**Product:** desk-mounted monitor arm on a pole, for one flat screen

**Who needs it and why**
- Office and home workers who share desks, or who switch between sitting and standing.
- They want to move the screen with one hand, have it stay where it is left, and get the desk space under it back.

**Screen**
- 2 to 8 kg, up to 32 inches; centre of mass up to 40 mm in front of its mounting face.
- VESA 75 × 75 and 100 × 100 mm hole patterns.
- It hangs over the desk, in front of the pole or to either side.

**Desk**
- Tops 15 to 70 mm thick, gripped at the rear edge without drilling.
- Must also accept an M10 bolt from below, for desks with a hole near that edge.
- Footprint on the desk: at most 100 mm deep and 110 mm wide.
- At most 30 mm behind the desk's edge, as many desks stand near a wall.

**Movement**
- Reach from pole to screen mounting face: at least 450 mm.
- At least 240 mm up and down by hand, with screen tilt constant within 2°.
- Screen centre can be set anywhere from 200 to 500 mm above the desk.
- Tilt 40° and pan 80° each way; landscape to portrait.
- Any movement takes less than 40 N at the screen's edge.
- Ten moves a day for ten years, without lubrication.

**Other targets**
- Nothing yields at 1.5 times the rated screen mass.
- Mass at most 3.5 kg.
- User adjustments need no more than two sizes of hex key.
- Power and video leads up to 6 mm thick are guided and mostly hidden.
- Indoor use; surfaces are wiped clean.

**Volume and supply**
- 100,000 a year.
- The maker is a furniture-hardware firm with presses, machining, welding and coating. Local suppliers offer moulding, casting, forging, extrusion, sintering and catalogue hardware.

# The design

**1. What the screen does to the arm**

I take 8 kg as 80 N, acting 40 mm ahead of the mounting plate. At full reach the plate's face is 42 + 156 + 30 + 188 + 30 + 31 + 29 = 506 mm from the pole, so the load acts at 546 mm.

- Pole foot: 80 × 0.546 = 44 N·m.
- Shoulder swivel: 80 × 0.504 = 40 N·m.
- Elbow swivel: 80 × 0.348 = 28 N·m.
- Tilt axis: 80 × 0.069 = 5.5 N·m.

**2. Gripping the desk**

The worst pull on the clamp comes with collar and arm both turned out sideways. The base plate then tips about its edge, 44 mm from the screw: 80 × 0.502 / 0.044 = 0.91 kN. An M10 screw turned by hand at 3 N·m gives 3 / (0.2 × 0.010) = 1.5 kN.

One fixed jaw for desks of 15 to 70 mm would need 55 mm of screw travel, and the knob would hang 10 mm lower. Instead, a lower bracket bolts to an upper one at two heights 29 mm apart. With 45 mm of travel these take desks of 10 to 50 and 34 to 79 mm, and the knob hangs only 86 mm below the desk's underside.

Both brackets are 6 mm S355MC. At an unused screw hole the upper one sees 1,500 × 32 / 260 mm³ = 185 MPa.

**3. Coarse height on the pole, swivel beside it**

The pole is 35 × 1.5 mm steel tube; the screen bends it to 44,000 / 1,268 mm³ = 35 MPa. A slit aluminium collar clamps to it at any height within a range of 163 mm.

The arm could turn on the pole itself. That would need a running fit on painted tube that the height clamp also grips. I put a separate bored socket 42 mm in front of the pole, so the height stays clamped while the arm swings.

Each swivel has a 21.8 mm spigot in two acetal liners. Both joints load a liner with about 1.5 kN, or 6.7 MPa over 10 × 21.8 mm. The shoulder's spigot, with the larger moment, is a steel tube pressed into the cast lower arm; the elbow's is cast in one with its body. A side screw with an acetal tip runs in a groove, sets the drag and stops the spigot lifting out.

**4. Lifting with one hand**

Two 188 mm links and two knuckles form a parallelogram, so the screen keeps its tilt. A swing of 46° each way gives 2 × 188 × sin 46° = 270 mm.

The spring must balance 8 kg plus 0.74 kg of arm: 86 N × 0.188 m = 16 N·m.

- **Coil spring:** it must fit between the lower link's walls, 21 mm apart. At 18 mm outside diameter, with its force falling by only a quarter, from 870 to 650 N, over 39 mm, it needs about 75 coils of 3.4 mm wire. That is 250 mm when solid, longer than the link.
- **Gas spring:** 18 mm body, 650 N, 45 mm stroke. At 210 mm between eyes when extended, it fits.

To suit the screen, I move the spring's rear eye and leave the charge alone. A bolt in the elbow carries the eye from 7 to 27 mm below the upper pivot. That gives 24 to 93 N at the head with the arm level, against 27 to 86 N needed. At the longest lever the spring works between 168 and 207 mm; it can work between 165 and 210 mm. Solid stops on the knuckles end the swing first.

With the arm level, the upper link pulls 650 N from the spring plus 80 × 130 / 34 = 306 N from the screen. Its two front bushes share this at about 11 MPa. Fully lowered, the links stand only 24 mm apart and the pull reaches 1.1 kN, or 13 MPa, before any rise in the gas force.

**5. Holding the screen's angle**

A single ball joint has one friction setting for every axis, so a screen being panned can also go crooked. I use three separate joints with glass-filled nylon discs, taking friction as 0.2 at a mean radius of 7.5 mm.

- **Pan:** 1,230 N on two faces gives about 3.5 N·m, as the lower disc runs on the nut's smaller flange.
- **Tilt:** 2,460 N on two faces gives 7.4 N·m, against the screen's 5.5.
- **Rotation:** 1,230 N on one disc and a bronze thrust plate gives about 3.4 N·m, fixed by a shoulder rivet.

The VESA plate slides down over a carrier, and a thumb screw stops it lifting off. The user can fix the plate to the screen first.

**6. Leads**

Clip-on channels run under both arms. A clip guides the leads at the pole, and a cover behind the desk leaves 13 mm for them.

**7. Making it at 100,000 a year**

- **Die-cast A380** (collar, lower arm, elbow, links, front knuckle, swivel block): drafted walls; bores and seats machined, then masked from the powder coat.
- **Pressed steel** (base plate, brackets, pressure plate, yoke, carrier, VESA plate): one thickness per part, punched holes clear of bends. Yoke and carrier get a thin e-coat, because discs rub on them.
- **Cold-headed steel** (clamp screw, pivot screws, adjusting and pan bolts, rivet, nut pin): rolled threads, soft tails where they are staked.
- **Moulded** (ABS covers, acetal liners and bushes, nylon discs, and the knob over its screw): even walls, and hooks that a straight pull can form.
- **Others:** sawn pole with a welded plug, turned swivel post, sintered travelling nut, die-cut rubber pad.
- **Bought:** gas spring, disc and wave springs, drag screws, thumb screw, standard screws, nuts and washers.

**8. Assembly**

1. Weld the plug into the pole and coat it. Screw base plate and upper bracket to it; add pad, cover and clip.
2. Spin the lower bracket onto the clamp screw, stake on the pressure plate, bolt up the jaw and snap on the rear cover.
3. Fit collar, cap and liners, then the lower arm and its drag screw.
4. Build the elbow with spring, nut and bolt. Add the lower link and front knuckle, hold the spring compressed in a jig, and screw on the upper link.
5. Add swivel block, yoke and riveted carrier.
6. Set the sprung arm in the lower arm, fit its drag screw, slide on the VESA plate and fit the thumb screw.

**9. Check against the brief**

| Target | Verdict |
|---|---|
| 2 to 8 kg | Not yet shown. With the arm level the spring is already 22 to 24 mm compressed, so it exceeds the 650 N reckoned, perhaps by too much for 2 kg. Its force curve must be worked in and the charge set to suit. The gas force rises as the spring shortens, and friction must hold the difference: to be tested |
| VESA 75 and 100 | Met, 5.5 mm holes |
| Desks 15 to 70 mm | Met, 10 to 79 |
| M10 bolt | Met, thread 54 mm in from the desk's edge |
| Footprint 100 × 110 mm | Met, 88 × 96 |
| 30 mm behind the edge | Met, 27 |
| Reach 450 mm | Met, 506; the shoulder swings 122° each way, for either side |
| Hand lift 240 mm | Met, 270 |
| Tilt constant within 2° | Met: equal links, and the load takes up pivot play the same way throughout. Its 0.4 mm tips the head 0.7° over 34 mm and 1.0° over 24 mm, a change of 0.3° |
| Screen centre 200 to 500 mm | Met, about 150 to 580 |
| Tilt 40°, pan 80°, portrait | Met: 45°, 90°, no stop in rotation |
| Under 40 N | **Missed for tilt.** Pan and rotation need about 10 N at the side of a 32-inch screen. Swinging the elbow needs 2 × 1,500 × 0.2 × 0.011 / 0.348 = 19 N, plus its drag screw's share. Tipping 8 kg back needs (7.4 + 5.5) / 0.2 m = 65 N. Lift is estimated at 20 to 30 N, to be tested |
| Ten years' use | To be tested over 36,500 moves. The spring's eyes turn steel on steel at 650 / (5 × 4) = 33 MPa or more, and need bushes if they wear |
| No yield at 1.5 times | To be tested. The clamp then needs 1.37 of its 1.5 kN, before the arm's own weight. That is too close on an assumed friction: the base plate must grow wider, within the 110 mm allowed |
| 3.5 kg | Met, 3.0 |
| Two hex keys | Met, 4 and 6 mm |
| Leads of 6 mm | Met, channels 10 and 15 mm deep inside |
| Wiped clean | Paint, zinc and plastic suit it; the blackened outer screws, washers and springs must be plated or shown not to rust |

**Heavy screens are too stiff to tip back**

A tilt joint that holds 8 kg by friction alone is stiff to tip back; owners of lighter screens can slacken it. Before release, the swivel block must be redrawn to make room for a spring at the tilt axis that carries about half of the screen's 5.5 N·m, so that the friction can be halved too. The model doesn't have this change yet: its tilt joint still holds by friction alone.

**Trade-offs and open points**
- The collar's lugs and the groove in the elbow's spigot are the most stressed castings. Tightening the collar on a pole at the thin end of its tolerance may leave a small local set. This stays open: the bore's 0.3 mm clearance or the tube's tolerance must be cut until the lugs stay elastic.
- Edge pressure in the acetal bushes and liners is well above the mean, so wear needs a life test.
- With the collar low, the pole's top stops the sprung arm folding back over it.

design.py (build123d, millimetres) builds the pieces and their assembly, and ends with product, the parts list, where each made piece names the folder of its shop programs. Its other words: bodies: what moves as one, the first standing still; joins: how the copies of a body hold; joints: a tree, each at 0 in the pose drawn; stops: copies that meet at the end of a range; loops: pins that close a linkage; couples: gears, screws, belts and cables; followers: pushed along until they touch; order: each copy with the way it comes from, and how far; show: about six seconds of the product at work; stands: false if it is held, hung or bolted down; mounted: what a wall, door or bench holds; pushed: stays until it is moved on; carries: the load of its use; yearly: how many are made in a year; spec: the ratings, loads, sizes and flows of such a product. Part 1 of 2:

FILE: design.py
"""Pole-mounted gas-spring monitor arm for one screen of 2 to 8 kg."""
from functools import cache
from math import asin, cos, degrees, hypot, radians, sin, tan

from build123d import *


CUT, KEEP = Mode.SUBTRACT, Mode.INTERSECT
UP = (Align.CENTER, Align.CENTER, Align.MIN)
DRAFT = 1
SLOPE = tan(radians(DRAFT))
WALL = 2  # mouldings
WASHER_T, SHIM_T, SHIM_D = 1.6, 0.5, 14
WAVE_H = 0.8
END_PLAY = 0.2  # under the lower pivot screws' heads

# Base and clamp: heights from the desk top, x from the pole's axis
DESK = 133
PAD_T, PLATE_T, STEEL_T = 2, 5, 6
BASE_BACK, BASE_FRONT, BASE_W, BASE_H = -27, 61, 96, 19
NECK_D, NECK_TOP = 40, 32
PORT_Y, PORT_W, PORT_H = 19, 18, 9
PLATE_BACK, PLATE_FRONT, PLATE_W = -22, 57, 88
PEG_D, PEGS = 6, [(x, y) for x in (-9, 43) for y in (-32, 32)]
PEG_PLAY, PEG_L, PEG_WALL = 0.4, 4, 1  # the cover's pegs stand clear in the plate's holes
CRUSH_R, CRUSH_BITE, CRUSH_LEAD = 0.6, 0.2, 1  # only their ribs grip
POLE_SCREWS = [(9.5 * cos(radians(a)), 9.5 * sin(radians(a))) for a in (60, 180, 300)]
SINK_D = 13.8
GROMMET_X, PAD_HOLES = 32, (34, 14)  # M10 for a bolt through the desk; the pad's holes at the pole's screws and at that bolt
POLE_FOOT = PAD_T + PLATE_T + STEEL_T
BRACKET_X, BRACKET_W, BRACKET_END = -28, 50, -89  # its face toward the desk, width, lower end
BRACKET_HOLES = (-19, -48, -77)
JAW_W, JAW_TOP, JAW_Z, JAW_FRONT = 40, -34, -92, 15  # lower bracket
JAW_DRILL, JAW_BOSS = 8.5, 2.5  # extruded under the jaw, for 8.5 mm of thread
CLAMP_X, CLAMP_TOP, CLAMP_L = 1, -54, 65  # screw: axis, shoulder, length down to its head
DISH_L, DISH_W, DISH_T, DISH_DEEP, DISH_FLAT, DISH_HOLE = 84, 38, 3, 4, (54, 18), 6.5
STOP_D = 11.5  # the screw's collar meets the jaw while the plate's rim is still beside the upright
STAKE_D, STAKE_H = 9, 1.6  # head that is upset on the screw's tenon
KNOB_R, KNOB_H, KNOB_HUB, KNOB_TOP = 26.5, 16, 21, 2
REAR_W, REAR_SIDE, REAR_TOP, REAR_END = 54.5, -42, 8, -94
REAR_X, OUTLET_W = -49, 30  # its raised back leaves 13 mm for cables
REAR_RIM, REAR_HOOKS, HOOK_L = -31.5, (-12, -60), 10

# Pole, clip and collar
POLE_D, POLE_WALL, POLE_L = 35, 1.5, 320
PLUG_T, PLUG_Z, CAP_T = 6, 3, 1.5
CLIP_Z, CLIP_H, LOOP_H, LOOP_W, LOOP_X, CLIP_TURN, CLIP_T = 111, 34, 20, 28, 32, -7, 1.6
COLLAR_Z, COLLAR_H, COLLAR_W, SOCKET_X = 235.5, 39, 43, 42  # z of its middle
PINCH_X, LUG_W, SLIT, COLLAR_BORE = -27, 16, 2, POLE_D + 0.3
BOSS_R, FLANGE_T = 17.5, 1.5
SOCKET_D, SPIGOT_D, LINER_L, LINER_FLANGE, RECESS_D = 25, 21.8, 10, 30, 31
POST_SEAT, POST_IN, POST_BORE = 25, 28, 14  # steel post in the lower arm
ARM_SPIGOT, ELBOW_SPIGOT = 39, 30.5  # down to the lower liner's flange
DRAG_Z, GROOVE_D, GROOVE_W, DRAG_PAD = -16, 19.8, 6, 19  # drag screw, from the spigot's shoulder
TIP_D, TIP_L, DRAG_L = 5, 1.6, 8  # its acetal tip and steel body

# Lower arm: from the foot of its neck
ARM_L, ARM_TOP, ARM_RISE, ARM_UNDER, ARM_DEEP, ARM_SIDE = 156, 75, 10, 14, 31, 11.5
ARM_R, ARM_CROWN, ARM_DRAFT, ARM_WALL, ARM_BLEND, ARM_NECK = 18, 8.5, 0.75, 3.3, 5, 33.5
ARM_BAY, ARM_BAYS, ARM_RIB, POCKET_FROM = 40, 3, 1.5, 12.5  # crossed ribs carry the twist of a folded arm
TRAY_FROM, TRAY_TO, TRAY_W, TRAY_DEEP, TRAY_HOOKS = 22, 158, 29, 12, (59.5, 100.5)  # along the arm's underside
BARB = 0.8

# Parallelogram: the elbow's sizes are from the shoulder of its spigot
LINK_L, LIFT, PIVOT_X, PIVOT_Z, PIVOT_GAP = 188, 46, 30, 51, 34
CHEEK_Y, GAP_Y, EAR_R = 17, 13.75, 11
DOME_X, DOME_TOP, DOME_R = 20, 57.5, 38
LINK_TOP, LINK_SKIRT, LINK_Y, LINK_IN, LINK_SEAT = 13.5, -29.5, 22.8, 19.3, 22.3
LINK_BOSS, LINK_BOSS_R = 17.8, 8.5  # inside the upper link, round its bushes
LOW_R, LOW_Y, LOW_WALL, LOW_SEAT = 8, 13.1, 2.5, 12.8
LOW_BOSS, LOW_OPEN = 6.1, 13
DUCT_FROM, DUCT_TO, DUCT_W, DUCT_DEEP, DUCT_HOOKS = 12, 174, 18, 17, (42, 144)
BUSH_D, BUSH_L, BUSH_FLANGE, BUSH_T, JOURNAL_D = 10, 3, 13, 0.8, 8  # lower pivots
MAIN_D, MAIN_JOURNAL, SEAT_D = 12, 10, 14.5  # upper pivots: bush, journal and spot-face
PIVOT_THREAD, LOW_THREAD = 8, 6.5  # M6 at the upper pivots, M5 at the lower
SHOULDER_Y, FLANGE_Y = 16.5, 16.7  # machined in the cheeks, for the upper screws and the lower bushes
BOLT_X, BOLT_SEAT, CEILING, FLOOR, GUIDE_X = 16, 52.5, 49, 5, 9  # load adjuster
PILOT_D, PILOT_END, RING_H, FLOAT = 6, 2, 4, 0.05  # the bolt's plain end in the floor, its thrust nut under the roof and its end float
LEVER, LEVER_MIN, LEVER_MAX, EYE_LEAD = 17, 7, 27, 2  # spring eye below and ahead of the upper pivot
EYE_R, EYE_T, PIN_D, SPRING_D, SPRING_BODY, ROD_D = 5.5, 4, 5, 18, 132, 8
NUT_TOP, FORK_TOP, FORK_LOW, FORK_Y = 0, 5, -7, 5  # from the spring's eye

# Head: pan axis from the upper front pivot, tilt axis from the pan axis, the rest from the tilt axis
PAN_X, NOSE_Z, NOSE_H, NOSE_R, PAN, TILT = 30, -11.5, 28, 11, -10, 45
TILT_X, BLOCK_Y, BLOCK_Z, BLOCK_IN, BLOCK_WEB = 31, 11, 19.7, 15.7, 11.5
EAR_IN, EAR_OUT = 16.2, 19.4  # machined faces of the block's upper ear
PAN_L, PAN_THREAD, PAN_FLATS, PAN_NUT_Z = 45, 14, 13, -13.2  # pan bolt; its flange nut slides in the lower ear
DISC_D, DISC_T, KEY_FLATS, KEY_L = 22, 3, 11, 2.3  # friction discs and their hexagons
CONE_D, CONE_T, CONE_H = 18, 1, 1.2  # disc springs, 1.5 high when free: 1230 N as fitted
THRUST_T, THRUST_R = 1.5, 9.2  # plate under the rivet's head: thickness, half its height
YOKE_T, YOKE_R, YOKE_WEB = 2.5, 16, 17.5
YOKE_HOLES = (10.5, 8.4)  # for weld nut and bolt
CARRIER_T, CARRIER_R, CARRIER_W, TAB_W = 4, 3.2, 36, 22
RAMP_TOP, RAMP_TIP, RAMP_ANGLE = 29, 1, 20  # the carrier's shoulders lead the rails on
VESA, VESA_HOLE, VESA_SIZE, VESA_T = (75, 100), 5.5, 115, 2  # VESA MIS-D 75 and 100, for M4 or M5
TAB_TOP, THUMB_X = 41.5, 11
RAIL_Y, RAIL_W, RAIL_L, RAIL_H = 18.5, 13, 46, VESA_T + CARRIER_T + 0.5

COS, SIN = cos(radians(LIFT)), sin(radians(LIFT))
RISE, COS_RISE = tan(radians(ARM_RISE)), cos(radians(ARM_RISE))
HEAD_Y = LINK_SEAT + BUSH_T + SHIM_T + WAVE_H  # under the upper screws' heads
LOW_GAP = FLANGE_Y + BUSH_T + END_PLAY - LOW_SEAT  # shoulder of the lower screws
NOSE_TOP, NOSE_LOW = EAR_IN - DISC_T, PAN_NUT_Z + DISC_T  # seats of the pan's discs
THRUST_X = YOKE_WEB - 2 * CONE_H
CARRIER_X = YOKE_WEB + YOKE_T + DISC_T + CARRIER_T
CLAMP_DOWN, CLAMP_UP = CLAMP_TOP - JAW_Z - STEEL_T, JAW_TOP - CLAMP_TOP - DISH_DEEP - DISH_T
FACE_X = CARRIER_X + VESA_T
SPRING_L = hypot(LINK_L * COS - EYE_LEAD, LINK_L * SIN + LEVER)
UNDERSIDE = Pos(0, 0, ARM_UNDER) * Rot(0, -ARM_RISE, 0)


def outline(corners):
    """A face from corners (x, y) or (x, y, radius)."""
    clockwise = sum((b[0] - a[0]) * (b[1] + a[1]) for a, b in zip(corners, [*corners[1:], corners[0]])) > 0
    with BuildSketch() as s:
        Polygon(*[c[:2] for c in corners][::-1 if clockwise else 1])
        for x, y, r in (c for c in corners if len(c) > 2):
            fillet(s.vertices().sort_by_distance((x, y, 0))[0], r)
    return s.face()


def mirrored(half):
    return [*half, *[(-c[0], *c[1:]) for c in half[::-1] if c[0]]]


def symmetric(half):
    return [*half, *[(c[0], -c[1], *c[2:]) for c in half[::-1]]]


def prism(plane, corners, start, end, taper=0):
    """An outline on a plane, drawn out from start to end along its normal."""
    with BuildPart() as p:
        extrude(outline(corners), abs(end - start), taper=taper)
        if end < start:
            mirror(about=Plane.XY, mode=Mode.REPLACE)
    return p.part.moved(plane.offset(start).location)


def turned(corners):
    """A profile (r, z) revolved about z."""
    with BuildPart() as p:
        with BuildSketch(Plane.XZ):
            add(outline(corners))
        revolve()
    return p.part


def rect(x0, x1, y0, y1, r=0):
    return [(x, y, r) if r else (x, y) for x, y in ((x0, y0), (x1, y0), (x1, y1), (x0, y1))]


def box(x0, x1, y0, y1, z0, z1):
    return Solid.make_box(x1 - x0, y1 - y0, z1 - z0, Plane((x0, y0, z0)))


def rod(d, start, end, at=(0, 0), plane=Plane.XY):
    return Solid.make_cylinder(d / 2, end - start, Plane(plane.from_local_coords((*at, start)), z_dir=plane.z_dir))


def cone(d, start, end, at=(0, 0), plane=Plane.XY, draft=DRAFT):
    """A drafted boss or core pin, d across at its root."""
    h, way = abs(end - start), plane.z_dir * (1 if end > start else -1)
    return Solid.make_cone(d / 2, d / 2 - h * tan(radians(draft)), h, Plane(plane.from_local_coords((*at, start)), z_dir=way))


def hex_corners(flats):
    return [(flats / 3 ** 0.5 * cos(radians(a)), flats / 3 ** 0.5 * sin(radians(a))) for a in range(0, 360, 60)]


def hexagon(flats, start, end, plane=Plane.XY, taper=0):
    return prism(plane, hex_corners(flats), start, end, taper)


def pair(shape, about=Plane.XZ):
    return [shape, shape.mirror(about)]


def folded(t, r, base, leg, twice=False):
    """Sheet from the right halves of a base and of a leg that is bent up at the base's last corner."""
    half, y = base[-1]
    with BuildPart() as p:
        with BuildSketch(Plane.YZ):
            with Locations((y, t + r)):
                Circle(t + r)
                Circle(r, mode=CUT)
                Rectangle(t + r, t + r, align=(Align.MIN, Align.MAX), mode=KEEP)
        extrude(amount=half, both=True)
        add(prism(Plane.XZ, mirrored([(half, 0), *leg]), 0, t).moved(Pos(0, y + r + t, r + t)))
        if twice:
            mirror(about=Plane.XZ)
        add(prism(Plane.XY, mirrored(base), 0, t))
    return p.part


# ---- Base and clamp

def make_base_plate():
    with BuildPart() as p:
        add(prism(Plane.XY, BASE_PLATE, 0, PLATE_T))
        with Locations(*PEGS):
            Hole(PEG_D / 2)
        with Locations(*POLE_SCREWS):
            Hole(3.3)
            Cone(SINK_D / 2, 3.3, SINK_D / 2 - 3.3, align=UP, mode=CUT)
        with Locations((GROMMET_X, 0)):
            Hole(5)
    return p.part


def make_desk_pad():
    with BuildPart() as p:
        add(prism(Plane.XY, BASE_PLATE, 0, PAD_T))
        add([rod(d, 0, PAD_T, (x, 0)) for d, x in zip(PAD_HOLES, (0, GROMMET_X))], mode=CUT)
    return p.part


def base_body(inset):
    """The cover's bevelled block, or the room in it."""
    y, top = BASE_W / 2 - inset, BASE_H - inset
    with BuildPart() as p:
        add(prism(Plane.XY, rect(BASE_BACK + inset, BASE_FRONT - inset, -y, y, 6 - inset), 1, top, 1.5))
        add(prism(Plane.YZ, mirrored([(y + 1, 0), (y + 1, top - 6 + inset / 4), (y - 9, top + 0.2)]), BASE_BACK, BASE_FRONT), mode=KEEP)
        ends = p.faces().sort_by(Axis.Z)[-1].edges().filter_by(Axis.Y)
        chamfer(ends, 1.5 - inset / 2)
    return p.part


def make_base_cover():
    seat = PAD_T + PLATE_T
    peg, tip = PEG_D - PEG_PLAY, seat - PEG_L
    rib = turned([(0, seat), (CRUSH_R, seat), (CRUSH_R - 0.05, tip + CRUSH_LEAD), (0.1, tip), (0, tip)])
    with BuildPart() as p:
        add(base_body(0))
        add(turned([(0, BASE_H - 1), (NECK_D / 2 + 0.6, BASE_H - 1), (NECK_D / 2 + 0.5, BASE_H + 2), (NECK_D / 2, BASE_H + 2.5), (NECK_D / 2 - 0.2, NECK_TOP, 0.8), (0, NECK_TOP)]))
        add([base_body(WALL), cone(POLE_D + 1, BASE_H - WALL - 1, NECK_TOP + 1)], mode=CUT)
        add(prism(Plane.YZ, mirrored([(BRACKET_W / 2 + 0.9, 0), (BRACKET_W / 2 + 0.5, POLE_FOOT + 0.5)]), BASE_BACK - 1, BASE_BACK + 4), mode=CUT)
        for y in (-PORT_Y, PORT_Y):  # blanked port windows
            add(prism(Plane.YZ, rect(y - PORT_W / 2, y + PORT_W / 2, 4, 4 + PORT_H, 1), BASE_FRONT + 0.2, BASE_FRONT - 0.9, 10), mode=CUT)
        for at in PEGS:  # hollow pegs whose crush ribs press into the plate
            add([cone(peg + 2 * PEG_WALL, BASE_H - WALL + 0.5, seat, at), cone(peg, seat, tip, at, draft=0.6)])
            add([Pos(*at) * Rot(0, 0, a) * Pos(PEG_D / 2 + CRUSH_BITE - CRUSH_R, 0) * rib for a in (0, 120, 240)])
            add(cone(peg - 2 * PEG_WALL, tip, BASE_H - WALL, at, draft=0.6), mode=CUT)
    return p.part


BASE_PLATE = rect(PLATE_BACK, PLATE_FRONT, -PLATE_W / 2, PLATE_W / 2, 5)
UPPER_BRACKET = dict(t=STEEL_T, r=STEEL_T, base=[(BRACKET_W / 2, -24, 6), (BRACKET_W / 2, -BRACKET_X - STEEL_T)], leg=[(BRACKET_W / 2, POLE_FOOT - 2 * STEEL_T - BRACKET_END, 7)])
LOWER_BRACKET = dict(t=STEEL_T, r=STEEL_T, base=[(JAW_W / 2, CLAMP_X - JAW_FRONT, 3), (JAW_W / 2, CLAMP_X - BRACKET_X - 2 * STEEL_T)], leg=[(JAW_W / 2, JAW_TOP - JAW_Z - 2 * STEEL_T, 12)])


def make_upper_bracket():
    with BuildPart() as p:
        add(folded(**UPPER_BRACKET))
        add([rod(6.6, 0, STEEL_T, (-y, -x)) for x, y in POLE_SCREWS], mode=CUT)
        add([rod(6.6, BRACKET_X - STEEL_T, BRACKET_X, (0, POLE_FOOT - z), Plane.XZ) for z in BRACKET_HOLES], mode=CUT)
    return p.part


def make_lower_bracket():
    back = BRACKET_X - CLAMP_X
    with BuildPart() as p:
        add(folded(**LOWER_BRACKET))
        add(rod(JAW_DRILL + STEEL_T, -JAW_BOSS, 0))
        add([rod(10, -JAW_BOSS, STEEL_T), *[rod(6, back, back + STEEL_T, (0, z - JAW_Z), Plane.XZ) for z in BRACKET_HOLES[1:]]], mode=CUT)
    return p.part


CLAMP_HEAD = dict(flats=14, start=-CLAMP_L - 6, end=-CLAMP_L)  # keys the knob
CLAMP_NECK, CLAMP_STOP = DISH_T + 0.3, JAW_Z - JAW_BOSS - CLAMP_TOP - CLAMP_UP
CLAMP_RUN = CLAMP_STOP + 2.5  # the thread ends in a relief
CLAMP_SHANK = [(0, -CLAMP_L), (STOP_D / 2, -CLAMP_L), (STOP_D / 2, CLAMP_STOP), (4, CLAMP_STOP), (4, CLAMP_RUN), (5, CLAMP_RUN), (5, 0), (3, 0)]


def make_clamp_screw():
    with BuildPart() as p:
        add(turned([*CLAMP_SHANK, (3, CLAMP_NECK), (0, CLAMP_NECK)]))
        add(rod(STAKE_D, CLAMP_NECK, CLAMP_NECK + STAKE_H))
        add(hexagon(**CLAMP_HEAD))
    return p.part


def make_pressure_plate():
    length, width = (s / 2 + DISH_DEEP for s in DISH_FLAT)
    dent = lambda more: prism(Plane.XY, rect(-width - more, width + more, -length - more, length + more, width - 2 + more), DISH_DEEP, 0, 45)
    with BuildPart() as p:
        add(prism(Plane.XY, DISH, DISH_DEEP, DISH_DEEP + DISH_T))
        add(dent(0))
        add(dent(0.3).moved(Pos(0, 0, DISH_T)), mode=CUT)  # the wall thins as it stretches
        Hole(DISH_HOLE / 2)
    return p.part


DISH = rect(-DISH_W / 2, DISH_W / 2, -DISH_L / 2, DISH_L / 2, DISH_W / 2 - 1)


def make_knob():
    """Three cored lobes; z = 0 is the top of the screw's head."""
    top, low = KNOB_TOP, KNOB_TOP - KNOB_H
    star = [(*tuple(Vector(x, y).rotate(Axis.Z, a))[:2], r) for a in (0, 120, 240) for x, y, r in ((KNOB_R, -5, 3), (KNOB_R, 5, 3), (KNOB_HUB / 4, KNOB_HUB / 4 * 3 ** 0.5, 8))]
    with BuildPart() as p:
        add(prism(Plane.XY, star, top, low, 1.5))
        dome = turned([(0, low), (9, low), (KNOB_R + 1, low + 3.5), (KNOB_R + 1, top), (0, top)])
        add(dome, mode=KEEP)
        add(cone(16, top, top + 2.5, draft=10))
        with PolarLocations(0, 3):
            add(prism(Plane.XY, symmetric([(9.8, 6.2, 1), (KNOB_R - 2.3, 3.2, 1)]), top, low, 1.5) & dome.moved(Pos(0, 0, 2.3)), mode=CUT)
        add([make_clamp_screw().moved(Pos(0, 0, CLAMP_L)), cone(15.5, low, -8.5, draft=2)], mode=CUT)  # cored from below
    return p.part


def hook_window(z):
    return prism(Plane.YZ, rect(BRACKET_W / 2 - 3.2, BRACKET_W / 2 + 0.8, z - HOOK_L / 2 - 1.2, z + HOOK_L / 2 + 1.2), REAR_X - 1, BRACKET_X + 0.35, 1.5)


def rear_body(inset):
    """The cover's block with its bevelled back, or the room in it."""
    y, side = REAR_W / 2 - inset, REAR_SIDE + 0.4 * inset
    with BuildPart() as p:
        add(prism(Plane.YZ, mirrored([(y, REAR_END + inset, 10 - inset), (y, REAR_TOP + inset)]), REAR_RIM, REAR_X + inset, DRAFT))
        add(prism(Plane.XY, symmetric([(side + 12, y + 12), (side - 12, y - 12)]), REAR_END, REAR_TOP + WALL), mode=KEEP)
    return p.part


def make_rear_cover():
    y, edge, back, face = REAR_W / 2, BRACKET_W / 2, BRACKET_X - STEEL_T, Plane.YZ
    hook = [(REAR_RIM, y), (BRACKET_X + 2.8, y - 0.3), (BRACKET_X + 2.8, edge + 0.5), (BRACKET_X + 0.8, edge - BARB), (REAR_RIM, edge - BARB)]
    with BuildPart() as p:
        add(rear_body(0))
        add(rear_body(WALL), mode=CUT)
        add(prism(face, rect(-OUTLET_W / 2, OUTLET_W / 2, REAR_END - 1, REAR_END + 4), REAR_RIM + 0.5, REAR_X + WALL + 0.5, DRAFT), mode=CUT)  # cable outlet
        for z in REAR_HOOKS:  # hooks round the bracket
            add(pair(prism(Plane.XY, hook, z - HOOK_L, z + HOOK_L) & prism(face, rect(20, 30, z - HOOK_L / 2, z + HOOK_L / 2), REAR_RIM, BRACKET_X + 3, 2)))
            add(pair(hook_window(z)), mode=CUT)
        # two ribs stand on the bracket and a short one rests on its screw, with a cable way on each side
        add(pair(prism(face, rect(17, 18.6, REAR_END + 9, 0), REAR_X + WALL - 0.5, back, 0.6)))
        add(prism(face, rect(-0.8, 0.8, BRACKET_HOLES[1] + 5.3, BRACKET_HOLES[1] + 17), REAR_X + WALL - 0.5, back, 0.6))
    return p.part


# ---- Pole and collar

def make_pole():
    with BuildPart() as p:
        Cylinder(POLE_D / 2, POLE_L, align=UP)
        Hole(POLE_D / 2 - POLE_WALL)
    return p.part


PLUG_D = POLE_D - 2 * POLE_WALL - 0.2


def make_pole_plug():
    with BuildPart() as p:
        Cylinder(PLUG_D / 2, PLUG_T, align=UP)
        with Locations(*POLE_SCREWS):
            Hole(3)
    return p.part


def make_pole_cap():
    r = POLE_D / 2 - POLE_WALL - 0.1
    with BuildPart() as p:
        add(turned([(0, 0), (r - 1.5, 0), (r - 1.35, -8), (r - 0.3, -8), (r, 0), (POLE_D / 2, 0), (POLE_D / 2 - 0.1, CAP_T, 0.6), (0, CAP_T)]))
        with PolarLocations(r - 0.4, 8, 22.5):  # crush ribs take up the raw tube's scatter
            add(cone(1.6, 0, -7, draft=3.5))
    return p.part

def make_cable_clip():
    r, y, t = POLE_D / 2 - 0.5, LOOP_W / 2, CLIP_T  # free, it is 1 mm smaller than the pole
    loop = [(10.5, -y), (LOOP_X, -y, 4), (LOOP_X, y, 4), (18, y), (18, y - t), (LOOP_X - t, y - t, 4 - t), (LOOP_X - t, t - y, 4 - t), (12.4, t - y)]  # open on the far side
    with BuildPart() as p:
        add(pair(cone(2 * (r + t) - 0.2, 0, CLIP_H / 2, draft=0.6), Plane.XY))
        add(pair(prism(Plane.XY, loop, 0, LOOP_H / 2, 0.6), Plane.XY))
        add(pair(cone(2 * r + 0.1, CLIP_H / 2, 0, draft=0.6), Plane.XY), mode=CUT)
        add(prism(Plane.YZ, mirrored([(7.3, -CLIP_H / 2), (7, 0), (7.3, CLIP_H / 2)]), -r - 3, -r / 2), mode=CUT)  # sprung open at the back
    return p.part


def cast_slit():
    """It stops short of the bore; the web that is left is sawn after boring."""
    return prism(Plane.YZ, rect(-SLIT / 2 - 0.6, SLIT / 2 + 0.6, -30, 30), PINCH_X - 9, -POLE_D / 2 - 1.5, 2)


@cache
def collar_casting():
    y, h = COLLAR_W / 2, COLLAR_H / 2
    plan = [(PINCH_X - 8.5, LUG_W / 2), (PINCH_X - 3, LUG_W / 2, 2), (-13, y, 3), (2, y, 20), (SOCKET_X + 1.5, BOSS_R - 0.1)]
    with BuildPart() as p:
        add(prism(Plane.XY, symmetric(plan), -h, h))
        add(rod(2 * BOSS_R, -h, h, (SOCKET_X, 0)))
        chamfer(p.edges().filter_by(lambda e: abs(e.center().Z) > h - 0.1), 0.6)
        add(pair(prism(Plane.XZ, [(PINCH_X - 9, 0, 25), (PINCH_X + 0.5, -h - 4), (70, -h - 4), (70, h + 4), (PINCH_X + 0.5, h + 4)], 0, y + 1, 2)), mode=KEEP)
        add(cone(14.5, -BOSS_R + 2, -DRAG_PAD, (SOCKET_X, h + FLANGE_T + DRAG_Z), Plane.XZ, 5))
        # four ribs brace each lug; the inner two stand round the washer, or keep the nut from turning
        for rib_gap in pair(prism(Plane.XZ, rect(PINCH_X - 4, PINCH_X + 6.5, 11, h - 3, 1.5), LUG_W, LUG_W / 2, 2), Plane.XY):
            add(pair(rib_gap), mode=CUT)
        add([cone(13.2, LUG_W, LUG_W / 2, (PINCH_X, 0), Plane.XZ, 2), Pos(PINCH_X, 0) * hexagon(10.9, -LUG_W, -LUG_W / 2, Plane.XZ, 2)], mode=CUT)
        waist = symmetric([(20.7, 5, 3), (14.5, 16.8, 1.2), (32.5, 15, 1.2), (25.3, 5, 3)])
        add(prism(Plane.XY, waist, -h, h - 4, 1), mode=CUT)  # cored from below
        for x, d in ((0, COLLAR_BORE), (SOCKET_X, SOCKET_D)):
            add(pair(cone(d - 0.6, h, 0, (x, 0), draft=1.5), Plane.XY), mode=CUT)
        add(cast_slit(), mode=CUT)
    return p.part


def make_collar():
    h = COLLAR_H / 2
    with BuildPart() as p:
        add(collar_casting())
        add([rod(COLLAR_BORE, -h, h), rod(SOCKET_D, -h, h, (SOCKET_X, 0)), rod(RECESS_D, -h, h + FLANGE_T - ARM_SPIGOT, (SOCKET_X, 0)), box(-40, 0, -SLIT / 2, SLIT / 2, -h, h)], mode=CUT)
        add([rod(6.6, -LUG_W, LUG_W, (PINCH_X, 0), Plane.XZ), rod(8, -DRAG_PAD, 0, (SOCKET_X, h + FLANGE_T + DRAG_Z), Plane.XZ)], mode=CUT)
    return p.part


def make_swivel_liner():
    """A drafted sleeve of even wall, which its socket presses round, to 0.1 mm over the spigot. z = 0 is under the flange."""
    wall, end = (SOCKET_D - SPIGOT_D - 0.1) / 2, -LINER_L
    r = lambda z: SOCKET_D / 2 + 0.12 + z * tan(radians(0.55))
    outside = [(LINER_FLANGE / 2, FLANGE_T), (LINER_FLANGE / 2, 0), (r(0), 0), (r(end + 0.8), end + 0.8), (r(end) - 0.4, end)]
    return turned([*outside, (r(end) - wall, end), (r(1) - wall, FLANGE_T - 0.4), (r(1) - wall + 0.4, FLANGE_T)])


# ---- Lower arm

def spigot_side(length):
    """From the shoulder down, with the groove for the drag screw's tip."""
    r, g, z0, z1 = SPIGOT_D / 2, GROOVE_D / 2, DRAG_Z - GROOVE_W / 2, DRAG_Z + GROOVE_W / 2
    return [(r, 0), (r, z1), (g, z1), (g, z0), (r, z0), (r, -length)]


POST_D = POST_SEAT + 0.04  # knurled at its upper end


def make_swivel_post():
    r, bore = POST_D / 2, POST_BORE / 2
    return turned([(bore, POST_IN), (r - 0.5, POST_IN), (r, POST_IN - 0.5), (r, 0), *spigot_side(ARM_SPIGOT - 0.5), (SPIGOT_D / 2 - 0.5, -ARM_SPIGOT), (bore, -ARM_SPIGOT)])


def arm_roof(inset, wide=30, length=ARM_L):
    """All under the arm's bevelled, rising back, with its conical rear end."""
    top, lean = ARM_UNDER + ARM_DEEP - inset, (ARM_R - ARM_CROWN) / (ARM_DEEP - ARM_SIDE)
    crown = ARM_CROWN + (lean - 1.1) * inset
    half = [(wide, -10), (wide, top - (wide - crown) / lean, 4), (crown, top, 2)]
    with BuildPart() as p:
        with BuildSketch(Plane.YZ):
            add(outline(mirrored(half)))
        extrude(amount=length / COS_RISE, dir=(1, 0, RISE))
        with BuildSketch(Plane.YZ):
            add(outline([(0, -10), *half, (0, top)]))
        revolve(revolution_arc=180)
    return p.part


def arm_pockets():
    """The plans of the pockets between the crossed ribs."""
    y, reach = TRAY_W / 2 + 0.35, ARM_BAY / 2 - 2
    crossings = [ARM_L / 2 + ARM_BAY * (k - ARM_BAYS / 2) for k in range(ARM_BAYS + 1)]
    middles = [x + ARM_BAY / 2 for x in crossings[:-1]]
    return [*[[(max(x - reach, POCKET_FROM), s * y, 1.5), (x, s * ARM_RIB, 1.5), (min(x + reach, ARM_L - POCKET_FROM), s * y, 1.5)] for x in crossings for s in (-1, 1)],
            *[[(x - reach, 0, 2), (x, ARM_RIB - y, 2), (x + reach, 0, 2), (x, y - ARM_RIB, 2)] for x in middles]]


@cache
def arm_casting():
    foot, deep = ARM_UNDER - 4, ARM_UNDER + ARM_L * RISE
    with BuildPart() as neck:
        add([arm_roof(0, ARM_R - 2), cone(2 * ARM_R, foot, ARM_TOP, (ARM_L, 0), draft=ARM_DRAFT)])
        fillet(neck.edges(Select.NEW).filter_by(lambda e: ARM_L / 2 < e.center().X and deep - 20 < e.center().Z), ARM_BLEND)
    with BuildPart() as p:
        with BuildSketch(Plane.XY.offset(foot)):
            SlotCenterPoint((ARM_L / 2, 0), (0, 0), 2 * ARM_R)
        extrude(amount=ARM_TOP - foot, taper=ARM_DRAFT)
        add(arm_roof(0) - box(ARM_L / 2, ARM_L + 1, -10, 10, 0, ARM_TOP + 1), mode=KEEP)
        add(neck.part)
        drag = ARM_TOP + FLANGE_T + DRAG_Z
        add(prism(Plane.XZ, [(ARM_L - 7, foot), (ARM_L + 7, foot), (ARM_L + 6, drag + 6, 5), (ARM_L - 6, drag + 6, 5)], -12, -DRAG_PAD - 1)
            & prism(Plane.YZ, [(0, foot), (DRAG_PAD + 0.8, foot), (DRAG_PAD - 0.1, ARM_TOP), (0, ARM_TOP)], 0, 2 * ARM_L))  # pad for the drag screw
        add(box(-40, 200, -30, 30, -60, 0).moved(UNDERSIDE), mode=CUT)
        add(cone(ARM_NECK, ARM_UNDER + 5, 0))
        room = arm_roof(ARM_WALL)
        add([prism(Plane.XY, plan, ARM_UNDER - 0.5 + plan[0][0] * RISE, ARM_TOP, DRAFT) & room for plan in arm_pockets()], mode=CUT)
        add([cone(POST_SEAT - 0.4, 0, ARM_TOP) & room, cone(SOCKET_D - 0.4, ARM_TOP, deep - 5, (ARM_L, 0))], mode=CUT)
    return p.part


NOTCH_D, NOTCH_L, NOTCH_W, NOTCH_Z = 10, 3, 3.5, 3  # cutter, its travel and width, and the notch's lower face above the underside
NOTCH_Y = TRAY_W / 2 + BARB + 0.5 - NOTCH_D / 2
NOTCHES = [(UNDERSIDE * Pos(x, 0, NOTCH_Z)).position for x in TRAY_HOOKS]


def make_lower_arm():
    with BuildPart() as p:
        add(arm_casting())
        add([rod(POST_SEAT, 0, POST_IN), rod(SOCKET_D, 0, ARM_TOP, (ARM_L, 0)), rod(8, -DRAG_PAD - 1, 0, (ARM_L, ARM_TOP + FLANGE_T + DRAG_Z), Plane.XZ)], mode=CUT)
        add(rod(RECESS_D, 0, ARM_TOP + FLANGE_T - ELBOW_SPIGOT, (ARM_L, 0)), mode=CUT)
        with BuildSketch(*[Plane(at) for at in NOTCHES]):  # notches for the cover's barbs
            with Locations((0, -NOTCH_Y), (0, NOTCH_Y)):
                SlotCenterToCenter(NOTCH_L, NOTCH_D)
        extrude(amount=NOTCH_W, mode=CUT)
    return p.part


def channel_room(width, deep):
    y = lambda z: width / 2 - WALL + z * SLOPE
    return prism(Plane.YZ, mirrored([(y(-deep), WALL - deep, 0.6), (y(0), 0)]), 0, LINK_L)


def channel(start, end, width, deep, rakes, hooks, catch, lean=0):
    """A cable cover that hangs under z = 0, with barbed tongues that catch at the given height and lean."""
    y = width / 2
    with BuildPart() as p:
        add(prism(Plane.YZ, mirrored([(y - deep * SLOPE, -deep, 2.5), (y, 0)]), start, end))
        add(channel_room(width, deep), mode=CUT)
        add(prism(Plane.XZ, [(start, 0), (end, 0), (end, -1.5), (end - rakes[1], -deep), (start + rakes[0], -deep), (start, -1.5)], -y, y), mode=KEEP)
        inner = y - WALL
        tongue = [(inner, -catch - 1), (y, -catch - 1), (y, 0), (y + BARB, 0), (y + BARB, 0.4), (y - 0.5, 2.6), (inner + 0.15, 2.6)]
        for x in hooks:
            add(pair(Pos(x, 0, catch) * Rot(0, lean, 0) * prism(Plane.YZ, tongue, -5, 5) & prism(Plane.XZ, [(x - 3, 0), (x + 3, 0), (x + 2.8, 8), (x - 2.8, 8)], -20, 20)))
    return p.part


def make_arm_cover():
    return channel(TRAY_FROM, TRAY_TO, TRAY_W, TRAY_DEEP, (5, 13), TRAY_HOOKS, NOTCH_Z + 0.1, ARM_RISE)


# ---- Sprung arm

def cheek_gap(start, end, pivot):
    """The room between a knuckle's cheeks, which opens from start toward end."""
    y = lambda x: GAP_Y + (x - pivot) * SLOPE * (1 if end > start else -1)
    return prism(Plane.XY, [(start, -y(start)), (end, -y(end)), (end, y(end)), (start, y(start))], -70, 70)


def dome(inset):
    """What the elbow's crowned back leaves off."""
    r = DOME_R - inset
    crown = mirrored([(0, r), (GAP_Y - 1 - inset / 2, r - 0.9, 3), (BOSS_R + 1 - inset, r - 4.5), (BOSS_R + 1, r - 4.5 - inset), (BOSS_R + 1, 2 * r)])
    with BuildPart() as p:
        with BuildSketch(Plane.YZ.rotated((0, 12, 0))):
            add(outline([c for k, c in enumerate(crown) if c not in crown[:k]]))
        revolve(axis=Axis((0, 0, 0), (0, -1, 0)), revolution_arc=102)
    return p.part.moved(Pos(DOME_X, 0, DOME_TOP - DOME_R))


def boss_bars(x0, x1, z, y, r=5.5):
    """The bosses inside a knuckle's cheeks that take the upper pivot screws; they run from the pivot at x1 to a wall at x0."""
    way, lean = 1 if x1 > x0 else -1, abs(x1 - x0) * SLOPE
    bar = prism(Plane.XZ, [(x0, z - r - lean), (x1 + way * r, z - r + r * SLOPE, r - 0.4), (x1 + way * r, z + r - r * SLOPE, r - 0.4), (x0, z + r + lean)], -CHEEK_Y + 1, 0)
    return pair(bar & prism(Plane.XY, [(x0, y - lean), (x1 + way * 10, y + 10 * SLOPE), (x1 + way * 10, 20), (x0, 20)], -70, 70))


ELBOW_FRONT = PIVOT_X - 5


@cache
def elbow_casting():
    low, spigot, lead = PIVOT_Z - PIVOT_GAP, SPIGOT_D + 0.6, ELBOW_SPIGOT - 1.2
    tip = (PIVOT_X + 29, PIVOT_Z + (EAR_R - 29 * SIN) / COS, 2)  # its upper edge stops the link's fall
    cheek = [(12, 0), (PIVOT_X - 8, 0), (PIVOT_X + 3.5, low - 8.5, 8), tip, (PIVOT_X - 10.5, PIVOT_Z + (EAR_R + 10.5 * SIN) / COS, EAR_R), (PIVOT_X - 10.5, 45), (12, 45)]
    with BuildPart() as room:
        add(prism(Plane.XY, [(-14, -13, 12.5), (ELBOW_FRONT, -13.6), (ELBOW_FRONT, 13.6), (-14, 13, 12.5)], 0, 60))
        add(prism(Plane.XZ, [(-15, FLOOR + 0.6), (ELBOW_FRONT, FLOOR - 0.1), (ELBOW_FRONT, CEILING), (BOLT_X - SHIM_D / 2, CEILING), (-15, CEILING - 0.45)], -20, 20), mode=KEEP)
        add([dome(3.5), *boss_bars(-15, PIVOT_X, PIVOT_Z, 8.5)], mode=CUT)
        add(pair(prism(Plane.XY, [(-15, 3), (GUIDE_X, 3.5), (GUIDE_X, 6), (-15, 6.5)], 0, 60)), mode=CUT)
    with BuildPart() as p:
        add(prism(Plane.XY, [(-BOSS_R, -BOSS_R, BOSS_R - 0.1), (15, -BOSS_R), (15.5, -CHEEK_Y), (ELBOW_FRONT, -CHEEK_Y), (ELBOW_FRONT, CHEEK_Y), (15.5, CHEEK_Y), (15, BOSS_R), (-BOSS_R, BOSS_R, BOSS_R - 0.1)], 0, DOME_TOP + 1))
        add([dome(0), prism(Plane.XZ, [c[:2] for c in cheek[1:3]] + [(PIVOT_X + 3.5, 0)], -20, 20)], mode=CUT)
        add(prism(Plane.XZ, cheek, -CHEEK_Y, CHEEK_Y) - cheek_gap(0, 70, PIVOT_X))
        add(room.part, mode=CUT)
        add([*boss_bars(DOME_X, PIVOT_X, PIVOT_Z, 8.5), cone(spigot + 2 * lead * SLOPE, 0, -lead), cone(spigot, -lead, -ELBOW_SPIGOT, draft=40)])
        add([cone(13, -ELBOW_SPIGOT, 0, draft=1.5), cone(13.2, DOME_TOP + 1, BOLT_SEAT + 0.5, (BOLT_X, 0), draft=3)], mode=CUT)
        add(pair(cone(4.6, CHEEK_Y, 10, (PIVOT_X, PIVOT_Z), Plane.XZ, 2)), mode=CUT)
    return p.part


def pivot_seats(x, z):
    """Cut in a knuckle's cheeks: seats for the upper screws' shoulders, and for the lower bushes and their flanges."""
    low = (x, z - PIVOT_GAP)
    return [*pair(rod(MAIN_JOURNAL, SHOULDER_Y, 20, (x, z), Plane.XZ)), rod(BUSH_D, -20, 20, low, Plane.XZ), *pair(rod(BUSH_FLANGE + 0.5, FLANGE_Y, 20, low, Plane.XZ))]


def make_elbow():
    with BuildPart() as p:
        add(elbow_casting())
        add([turned([*spigot_side(ELBOW_SPIGOT), (BOSS_R, -ELBOW_SPIGOT), (BOSS_R, 0)]), rod(6, -20, 20, (PIVOT_X, PIVOT_Z), Plane.XZ), *pivot_seats(PIVOT_X, PIVOT_Z)], mode=CUT)
        add([rod(d, z, 70, (BOLT_X, 0)) for d, z in ((PILOT_D + 0.1, PILOT_END - 0.5), (8.2, CEILING), (14, BOLT_SEAT))], mode=CUT)
    return p.part


LINK_SIDE = [(-11.5, LINK_TOP, 12), (-11.5, -6, 12), (9, LINK_SKIRT, 10), (LINK_L - 15.5, LINK_SKIRT, 8), (LINK_L + 10, -4, 6), (LINK_L + 5, LINK_TOP)]


def link_room():
    """It leaves a boss at each pivot, which runs up to the roof."""
    room = lambda y: prism(Plane.YZ, mirrored([(y + 40 * SLOPE, -40), (y - EAR_R * SLOPE, EAR_R, 1)]), -20, LINK_L + 20)
    r = LINK_BOSS_R
    bosses = [prism(Plane.XZ, mirrored([(r, -r, r - 0.5), (r + 0.7, EAR_R + 1)]), -30, 30).moved(Pos(x, 0)) for x in (0, LINK_L)]
    return room(LINK_IN) - bosses + room(LINK_BOSS)


@cache
def upper_link_casting():
    y = lambda z: LINK_Y - z * SLOPE
    with BuildPart() as p:
        add(prism(Plane.XZ, LINK_SIDE, -21, 21))
        add(pair(prism(Plane.XZ, LINK_SIDE, 21, 23.5, 45)))
        add(prism(Plane.YZ, mirrored([(y(-40), -40), (y(LINK_TOP), LINK_TOP - 0.01, 5)]), -20, LINK_L + 20), mode=KEEP)
        add([link_room(), prism(Plane.XZ, [(-20, EAR_R - 1), (0.5, EAR_R), (0.8, 20), (-20, 20)], -30, 30)], mode=CUT)
    return p.part


def make_upper_link():
    with BuildPart() as p:
        add(upper_link_casting())
        for x in (0, LINK_L):
            add([rod(MAIN_D, -30, 30, (x, 0), Plane.XZ), *pair(rod(SEAT_D, LINK_SEAT, 30, (x, 0), Plane.XZ))], mode=CUT)
    return p.part


def low_room(y, floor, start, end):
    """The room in the lower link, y wide each way at its floor."""
    return prism(Plane.YZ, mirrored([(y, floor, 0.8), (y + (20 - floor) * tan(radians(2.5)), 20)]), start, end)


@cache
def lower_link_casting():
    y, floor = lambda z: LOW_Y + z * SLOPE, LOW_WALL - LOW_R
    with BuildPart() as p:
        with BuildSketch(Plane.XZ):
            SlotCenterPoint((LINK_L / 2, 0), (0, 0), 2 * LOW_R)
        extrude(amount=20, both=True)
        add(prism(Plane.YZ, mirrored([(y(-LOW_R), -LOW_R, 2.5), (y(10), 10)]), -20, LINK_L + 20), mode=KEEP)
        between = prism(Plane.XZ, [(LOW_R, floor - 1), (LINK_L - LOW_R, floor - 1), (LINK_L - LOW_R + 1, 20), (LOW_R - 1, 20)], -20, 20)
        closed = prism(Plane.XZ, [(-20, floor), (LINK_L + 5, floor, 5), (LINK_L + 6, 20), (-20, 20)], -20, 20)
        add([low_room(LOW_Y - LOW_WALL, floor, 0, LINK_L) & between, low_room(LOW_BOSS, floor, -20, LINK_L + 20) & closed], mode=CUT)  # leaves bosses for the pivot screws
        add(box(-20, LOW_OPEN, 0.8 - LOW_BOSS, LOW_BOSS - 0.8, -10, 0), mode=CUT)  # clears the nut
        for x in DUCT_HOOKS:  # windows for the cover's barbs
            add(pair(box(x - 3.3, x + 3.3, DUCT_W / 2 - WALL - 1, DUCT_W / 2 + 0.1, -LOW_R - 1, floor + 1)), mode=CUT)
    return p.part


def make_lower_link():
    with BuildPart() as p:
        add(lower_link_casting())
        for x in (0, LINK_L):
            add([rod(5, -20, 20, (x, 0), Plane.XZ), *pair(rod(10, LOW_SEAT, 20, (x, 0), Plane.XZ))], mode=CUT)
    return p.part


def make_link_cover():
    return channel(DUCT_FROM, DUCT_TO, DUCT_W, DUCT_DEEP, (15.5, 17.5), DUCT_HOOKS, LOW_WALL + 0.1)


KNUCKLE_WALL, KNUCKLE_FRONT = 7.5, 10.5


@cache
def knuckle_casting():
    stop = lambda x: (x, (EAR_R + x * SIN) / COS)  # this edge stops the link's rise
    cheek = [(*stop(KNUCKLE_FRONT), EAR_R), (*stop(-25), 3), (-7, -PIVOT_GAP - 9, 7), (8, -PIVOT_GAP - 9, 8), (KNUCKLE_FRONT, NOSE_Z - NOSE_H / 2)]
    z0, z1, side = NOSE_Z - NOSE_H / 2, NOSE_Z + NOSE_H / 2, BLOCK_WEB + BLOCK_Y * SLOPE  # the nose's side stops the pan
    nose = [(KNUCKLE_WALL, CHEEK_Y), (KNUCKLE_FRONT, CHEEK_Y), (12.5, side), (PAN_X - BLOCK_Y, side), (PAN_X, NOSE_R)]
    with BuildPart() as p:
        add(prism(Plane.XZ, cheek, -CHEEK_Y, CHEEK_Y))
        add([cheek_gap(KNUCKLE_WALL, -40, 0), cheek_gap(20, -40, 0) & box(-40, 20, -20, 20, -60, z0)], mode=CUT)
        add([prism(Plane.XY, symmetric(nose), z0, z1), rod(2 * NOSE_R, z0, z1, (PAN_X, 0))])
        add(boss_bars(KNUCKLE_WALL, 0, 0, EYE_T / 2 + 0.4))
        add(prism(Plane.YZ, rect(-7.5, 7.5, NOSE_Z + NOSE_LOW + 5, -5.7, 1), KNUCKLE_WALL, PAN_X + 6, DRAFT), mode=CUT)  # cored
        add(pair(cone(4.6, CHEEK_Y, 4, plane=Plane.XZ, draft=2)), mode=CUT)
        for seat, face, key in ((NOSE_Z + NOSE_TOP, z1, -KEY_L - 0.3), (NOSE_Z + NOSE_LOW, z0, KEY_L + 0.3)):  # for the friction discs
            add([prism(Plane.XY, rect(PAN_X - NOSE_R - 0.6, 50, -20, 20), face, seat, 3), Pos(PAN_X, 0) * hexagon(KEY_FLATS, seat, seat + key)], mode=CUT)
    return p.part


def make_front_knuckle():
    with BuildPart() as p:
        add(knuckle_casting())
        add([rod(PIN_D + 0.1, -20, 20, plane=Plane.XZ), *pair(rod(6, SHOULDER_Y - PIVOT_THREAD - 1.5, 20, plane=Plane.XZ))], mode=CUT)
        add([*pivot_seats(0, 0), rod(8.5, -40, 20, (PAN_X, 0))], mode=CUT)
    return p.part


def bush(journal, d, length, flange, lead=0.15):
    """A flanged bush that is pressed into a seat of d, with a lead-in at each end; z = 0 is under the flange."""
    r, bore = d / 2 + 0.05, journal / 2 + 0.05
    outside = [(flange / 2, BUSH_T), (flange / 2, 0), (r, 0), (r, 2 * lead - length), (r - lead, -length)]
    return turned([*outside, (bore + lead, -length), (bore, lead - length), (bore, BUSH_T - lead), (bore + lead, BUSH_T)])


def make_pivot_bush():
    """The screw's head keeps it in its seat."""
    return bush(JOURNAL_D, BUSH_D, BUSH_L, BUSH_FLANGE)


def make_link_bush():
    """Its flange is the face that the load washer rubs on."""
    return bush(MAIN_JOURNAL, MAIN_D, LINK_SEAT - LINK_BOSS, SHIM_D)


def dome_head(d, high):
    return [(d / 2, 0), (d / 2, high / 2), (d / 2 - 1, high * 0.8), (3, high), (0, high)]


def pivot_profile(head, high, journal, shoulder, d, length):
    """A domed shoulder screw with a thread relief; z = 0 is under its head."""
    r, end, neck, relief = journal / 2 - 0.05, -shoulder - length, 0.39 * d, -shoulder - d / 5
    return [(0, end), (d / 2 - 0.5, end), (d / 2, end + 0.5), (d / 2, relief), (neck, relief), (neck, -shoulder), (r, -shoulder), (r, 0), *dome_head(head, high)]


UPPER_SCREW, UPPER_SOCKET = pivot_profile(13, 2.4, MAIN_JOURNAL, HEAD_Y - SHOULDER_Y, 6, PIVOT_THREAD), dict(flats=4, start=-0.6, end=2.4)
LOWER_SCREW, LOWER_SOCKET = pivot_profile(10, 1.2, JOURNAL_D, LOW_GAP, 5, LOW_THREAD), dict(flats=4, start=-1.8, end=1.2)  # low, to pass under the upper link


def socket_screw(profile, socket):
    with BuildPart() as p:
        add(turned(profile))
        add(hexagon(**socket), mode=CUT)
    return p.part


def make_upper_pivot_screw():
    return socket_screw(UPPER_SCREW, UPPER_SOCKET)


def make_lower_pivot_screw():
    return socket_screw(LOWER_SCREW, LOWER_SOCKET)


BOLT_L, BOLT_PLAIN, BOLT_RUN = BOLT_SEAT - PILOT_END, 2.5, BOLT_SEAT - FLOOR - 0.5

BOLT = [(0, -BOLT_L), (PILOT_D / 2 - 0.4, -BOLT_L), (PILOT_D / 2, 0.4 - BOLT_L), (PILOT_D / 2, -BOLT_RUN), (3.4, -BOLT_RUN), (4, 0.6 - BOLT_RUN), (4, 0), (6.5, 0), (6.5, 4.5), (6, 5), (0, 5)]
BOLT_SOCKET = dict(flats=6, start=1.5, end=5)


def make_adjusting_bolt():
    return socket_screw(BOLT, BOLT_SOCKET)


NUT_EYE, NUT_LOW = PIVOT_X + EYE_LEAD - BOLT_X, FLOOR + 0.2 - (PIVOT_Z - LEVER_MAX)
NUT_FRONT, FORK_STEP = 6.5, 8  # ahead of the first it clears the lower link, behind the second the thrust nut
NUT_PLAN = symmetric([(GUIDE_X - BOLT_X + 0.1, 7.5, 1.5), (3, 7.5, 1.5), (5.5, FORK_Y, 1.5), (NUT_EYE + EYE_R, FORK_Y), (NUT_EYE + EYE_R, EYE_T / 2 + 0.2), (NUT_EYE - EYE_R - 1, EYE_T / 2 + 0.2, 1)])


def make_travelling_nut():
    """Its back slides on the elbow's ribs; z = 0 is the level of the spring's eye."""
    with BuildPart() as p:
        add(prism(Plane.XY, NUT_PLAN, NUT_LOW, FORK_TOP))
        add([box(-10, FORK_STEP, -10, 10, NUT_TOP, FORK_TOP), box(NUT_FRONT, 30, -10, 10, NUT_LOW, FORK_LOW)], mode=CUT)
        add([rod(8, NUT_LOW, NUT_TOP), rod(PIN_D + 0.05, -10, 10, (NUT_EYE, 0), Plane.XZ)], mode=CUT)
    return p.part


PIN_HEAD, PIN_HEAD_T = 7, 0.8  # low, to pass between the lower link's bosses
PIN = [(0, -FORK_Y - PIN_HEAD_T), (PIN_HEAD / 2, -FORK_Y - PIN_HEAD_T), (PIN_HEAD / 2, -FORK_Y), (PIN_D / 2, -FORK_Y)]


def make_nut_pin():
    """Solid and greased; its tail is spun over like its head."""
    return turned(symmetric(PIN))


def spring_end(d, length):
    """One half of the gas spring, along x from its eye."""
    with BuildPart() as p:
        add([prism(Plane.XZ, [(-EYE_R, -EYE_R, EYE_R - 0.1), (8, -EYE_R), (14, -3), (14, 3), (8, EYE_R), (-EYE_R, EYE_R, EYE_R - 0.1)], -EYE_T / 2, EYE_T / 2), rod(d, 14, length, plane=Plane.YZ)])
        add(rod(PIN_D + 0.1, -5, 5, plane=Plane.XZ), mode=CUT)
    return p.part


def make_spring_rod():
    return spring_end(ROD_D, 100)


def make_spring_cylinder():
    with BuildPart() as p:
        add(spring_end(SPRING_D, SPRING_BODY))
        add(rod(ROD_D + 0.1, 63, SPRING_BODY, plane=Plane.YZ), mode=CUT)
    return p.part


# ---- Head

def tilted(x, z):
    """Where a point of the yoke lies on the block at full tilt."""
    return tuple(Vector(x, z).rotate(Axis.Z, TILT) + Vector(TILT_X, 0))[:2]


BLOCK_FRONT = TILT_X + 2
HORN = [(TILT_X + (YOKE_WEB - BLOCK_Z * sin(radians(TILT))) / cos(radians(TILT)), BLOCK_Z), tilted(YOKE_WEB, THRUST_R + 0.5), tilted(THRUST_R + 3.3, THRUST_R + 0.5)]  # stops the tilt and clears the rivet's springs


def nut_guide():
    """The pan's nut slides in the lower ear, so the ears need not bend."""
    return Rot(0, 0, 30) * hexagon(PAN_FLATS + 0.4, -BLOCK_Z, -BLOCK_IN, taper=1.5)


@cache
def block_casting():
    side = symmetric([(BLOCK_WEB, BLOCK_IN, 0.8), (-BLOCK_Y - 1, BLOCK_IN), (-BLOCK_Y - 1, BLOCK_Z), *HORN])
    with BuildPart() as p:
        add(pair(prism(Plane.XZ, side, 0, BLOCK_Y, DRAFT)))
        add(prism(Plane.XY, symmetric([(50, BLOCK_Y), (-BLOCK_Y, BLOCK_Y, BLOCK_Y - 0.2)]), -30, 30), mode=KEEP)
        add(pair(prism(Plane.XZ, rect(BLOCK_WEB + 3.5, BLOCK_FRONT - 3.5, -EAR_IN, EAR_IN, 2), BLOCK_Y, 1.5, 2)), mode=CUT)  # pockets
        add(pair(cone(DISC_D, 0, BLOCK_Y, (TILT_X, 0), Plane.XZ, 2)))
        add([*pair(cone(9.4, BLOCK_Y, 0, (TILT_X, 0), Plane.XZ, 2.5)), *pair(Pos(TILT_X, 0) * hexagon(KEY_FLATS, BLOCK_Y - KEY_L - 0.3, BLOCK_Y, Plane.XZ))], mode=CUT)
        add(nut_guide(), mode=CUT)
    return p.part


def make_swivel_block():
    with BuildPart() as p:
        add(block_casting())
        add([rod(8.1, 0, BLOCK_Z), rod(CONE_D + 0.5, EAR_OUT, 30), box(-20, BLOCK_WEB - 0.2, -20, 20, EAR_IN - 3, EAR_IN)], mode=CUT)
    return p.part


PAN_BOLT, PAN_SOCKET = [(0, -PAN_L), (3.4, -PAN_L), (4, 0.6 - PAN_L), (4, 0), *dome_head(13, 3.5)], dict(flats=4, start=0.5, end=3.5)


def make_pan_bolt():
    return socket_screw(PAN_BOLT, PAN_SOCKET)


def make_friction_disc():
    """Its hexagon locates and keys it, so that only its flat face rubs."""
    r = DISC_D / 2
    with BuildPart() as p:
        add(turned([(0, 0), (r, 0), (r, DISC_T - 0.5), (r - 1, DISC_T), (0, DISC_T)]))
        add(hexagon(KEY_FLATS + 0.05, 0, -KEY_L))
        Hole(4.1)
    return p.part


YOKE_FLAT = BLOCK_Y + DISC_T - YOKE_T
YOKE = dict(t=YOKE_T, r=YOKE_T, base=[(YOKE_R, -YOKE_FLAT), (YOKE_R, YOKE_FLAT)], leg=[(YOKE_R, YOKE_WEB - YOKE_T + YOKE_R, YOKE_R - 1)])


def make_tilt_yoke():
    with BuildPart() as p:
        add(folded(**YOKE, twice=True))
        add([hexagon(KEY_FLATS, 0, YOKE_T), *[rod(d, *sorted((0, s * 30)), (0, YOKE_WEB + YOKE_T), Plane.XZ) for s, d in zip((1, -1), YOKE_HOLES)]], mode=CUT)
    return p.part


THRUST_PLATE = rect(0.2 - BLOCK_Y - DISC_T, BLOCK_Y + DISC_T - 0.2, -THRUST_R, THRUST_R, 1.5)


def make_thrust_plate():
    """The yoke's legs keep it from turning, so the springs stand still and the rivet's head runs on it."""
    with BuildPart() as p:
        add(prism(Plane.XY, THRUST_PLATE, 0, THRUST_T))
        Hole(4.1)
    return p.part


RIVET_D, RIVET_HEAD, RIVET_TAIL, RIVET_SINK = 8, 16, 6, 9
RIVET_NECK = THRUST_X - THRUST_T - CARRIER_X + CARRIER_T
RIVET = [(RIVET_TAIL / 2, 0), (RIVET_D / 2, 0), (RIVET_D / 2, RIVET_NECK), (RIVET_HEAD / 2, RIVET_NECK), (RIVET_HEAD / 2, RIVET_NECK - 2), (0, RIVET_NECK - 2)]


def make_rivet():
    """Its shoulder, at z = 0, seats on the carrier and sets the springs; its tail is spun into the countersink."""
    end = CARRIER_T - 0.1
    return turned([(0, end), (RIVET_SINK / 2 - 0.1, end), (RIVET_TAIL / 2, CARRIER_T - (RIVET_SINK - RIVET_TAIL) / 2), *RIVET])


CARRIER_BEND, RAMP_FROM = TAB_TOP - VESA_T - CARRIER_T - CARRIER_R, TAB_W / 2 + 2
CARRIER = dict(t=CARRIER_T, r=CARRIER_R, base=[(CARRIER_W / 2 - 3, -30, 3), (CARRIER_W / 2, -22), (CARRIER_W / 2, RAMP_TOP, 3), (TAB_W / 2, RAMP_TOP, 2), (TAB_W / 2, CARRIER_BEND)], leg=[(TAB_W / 2, 8.5, 3)])
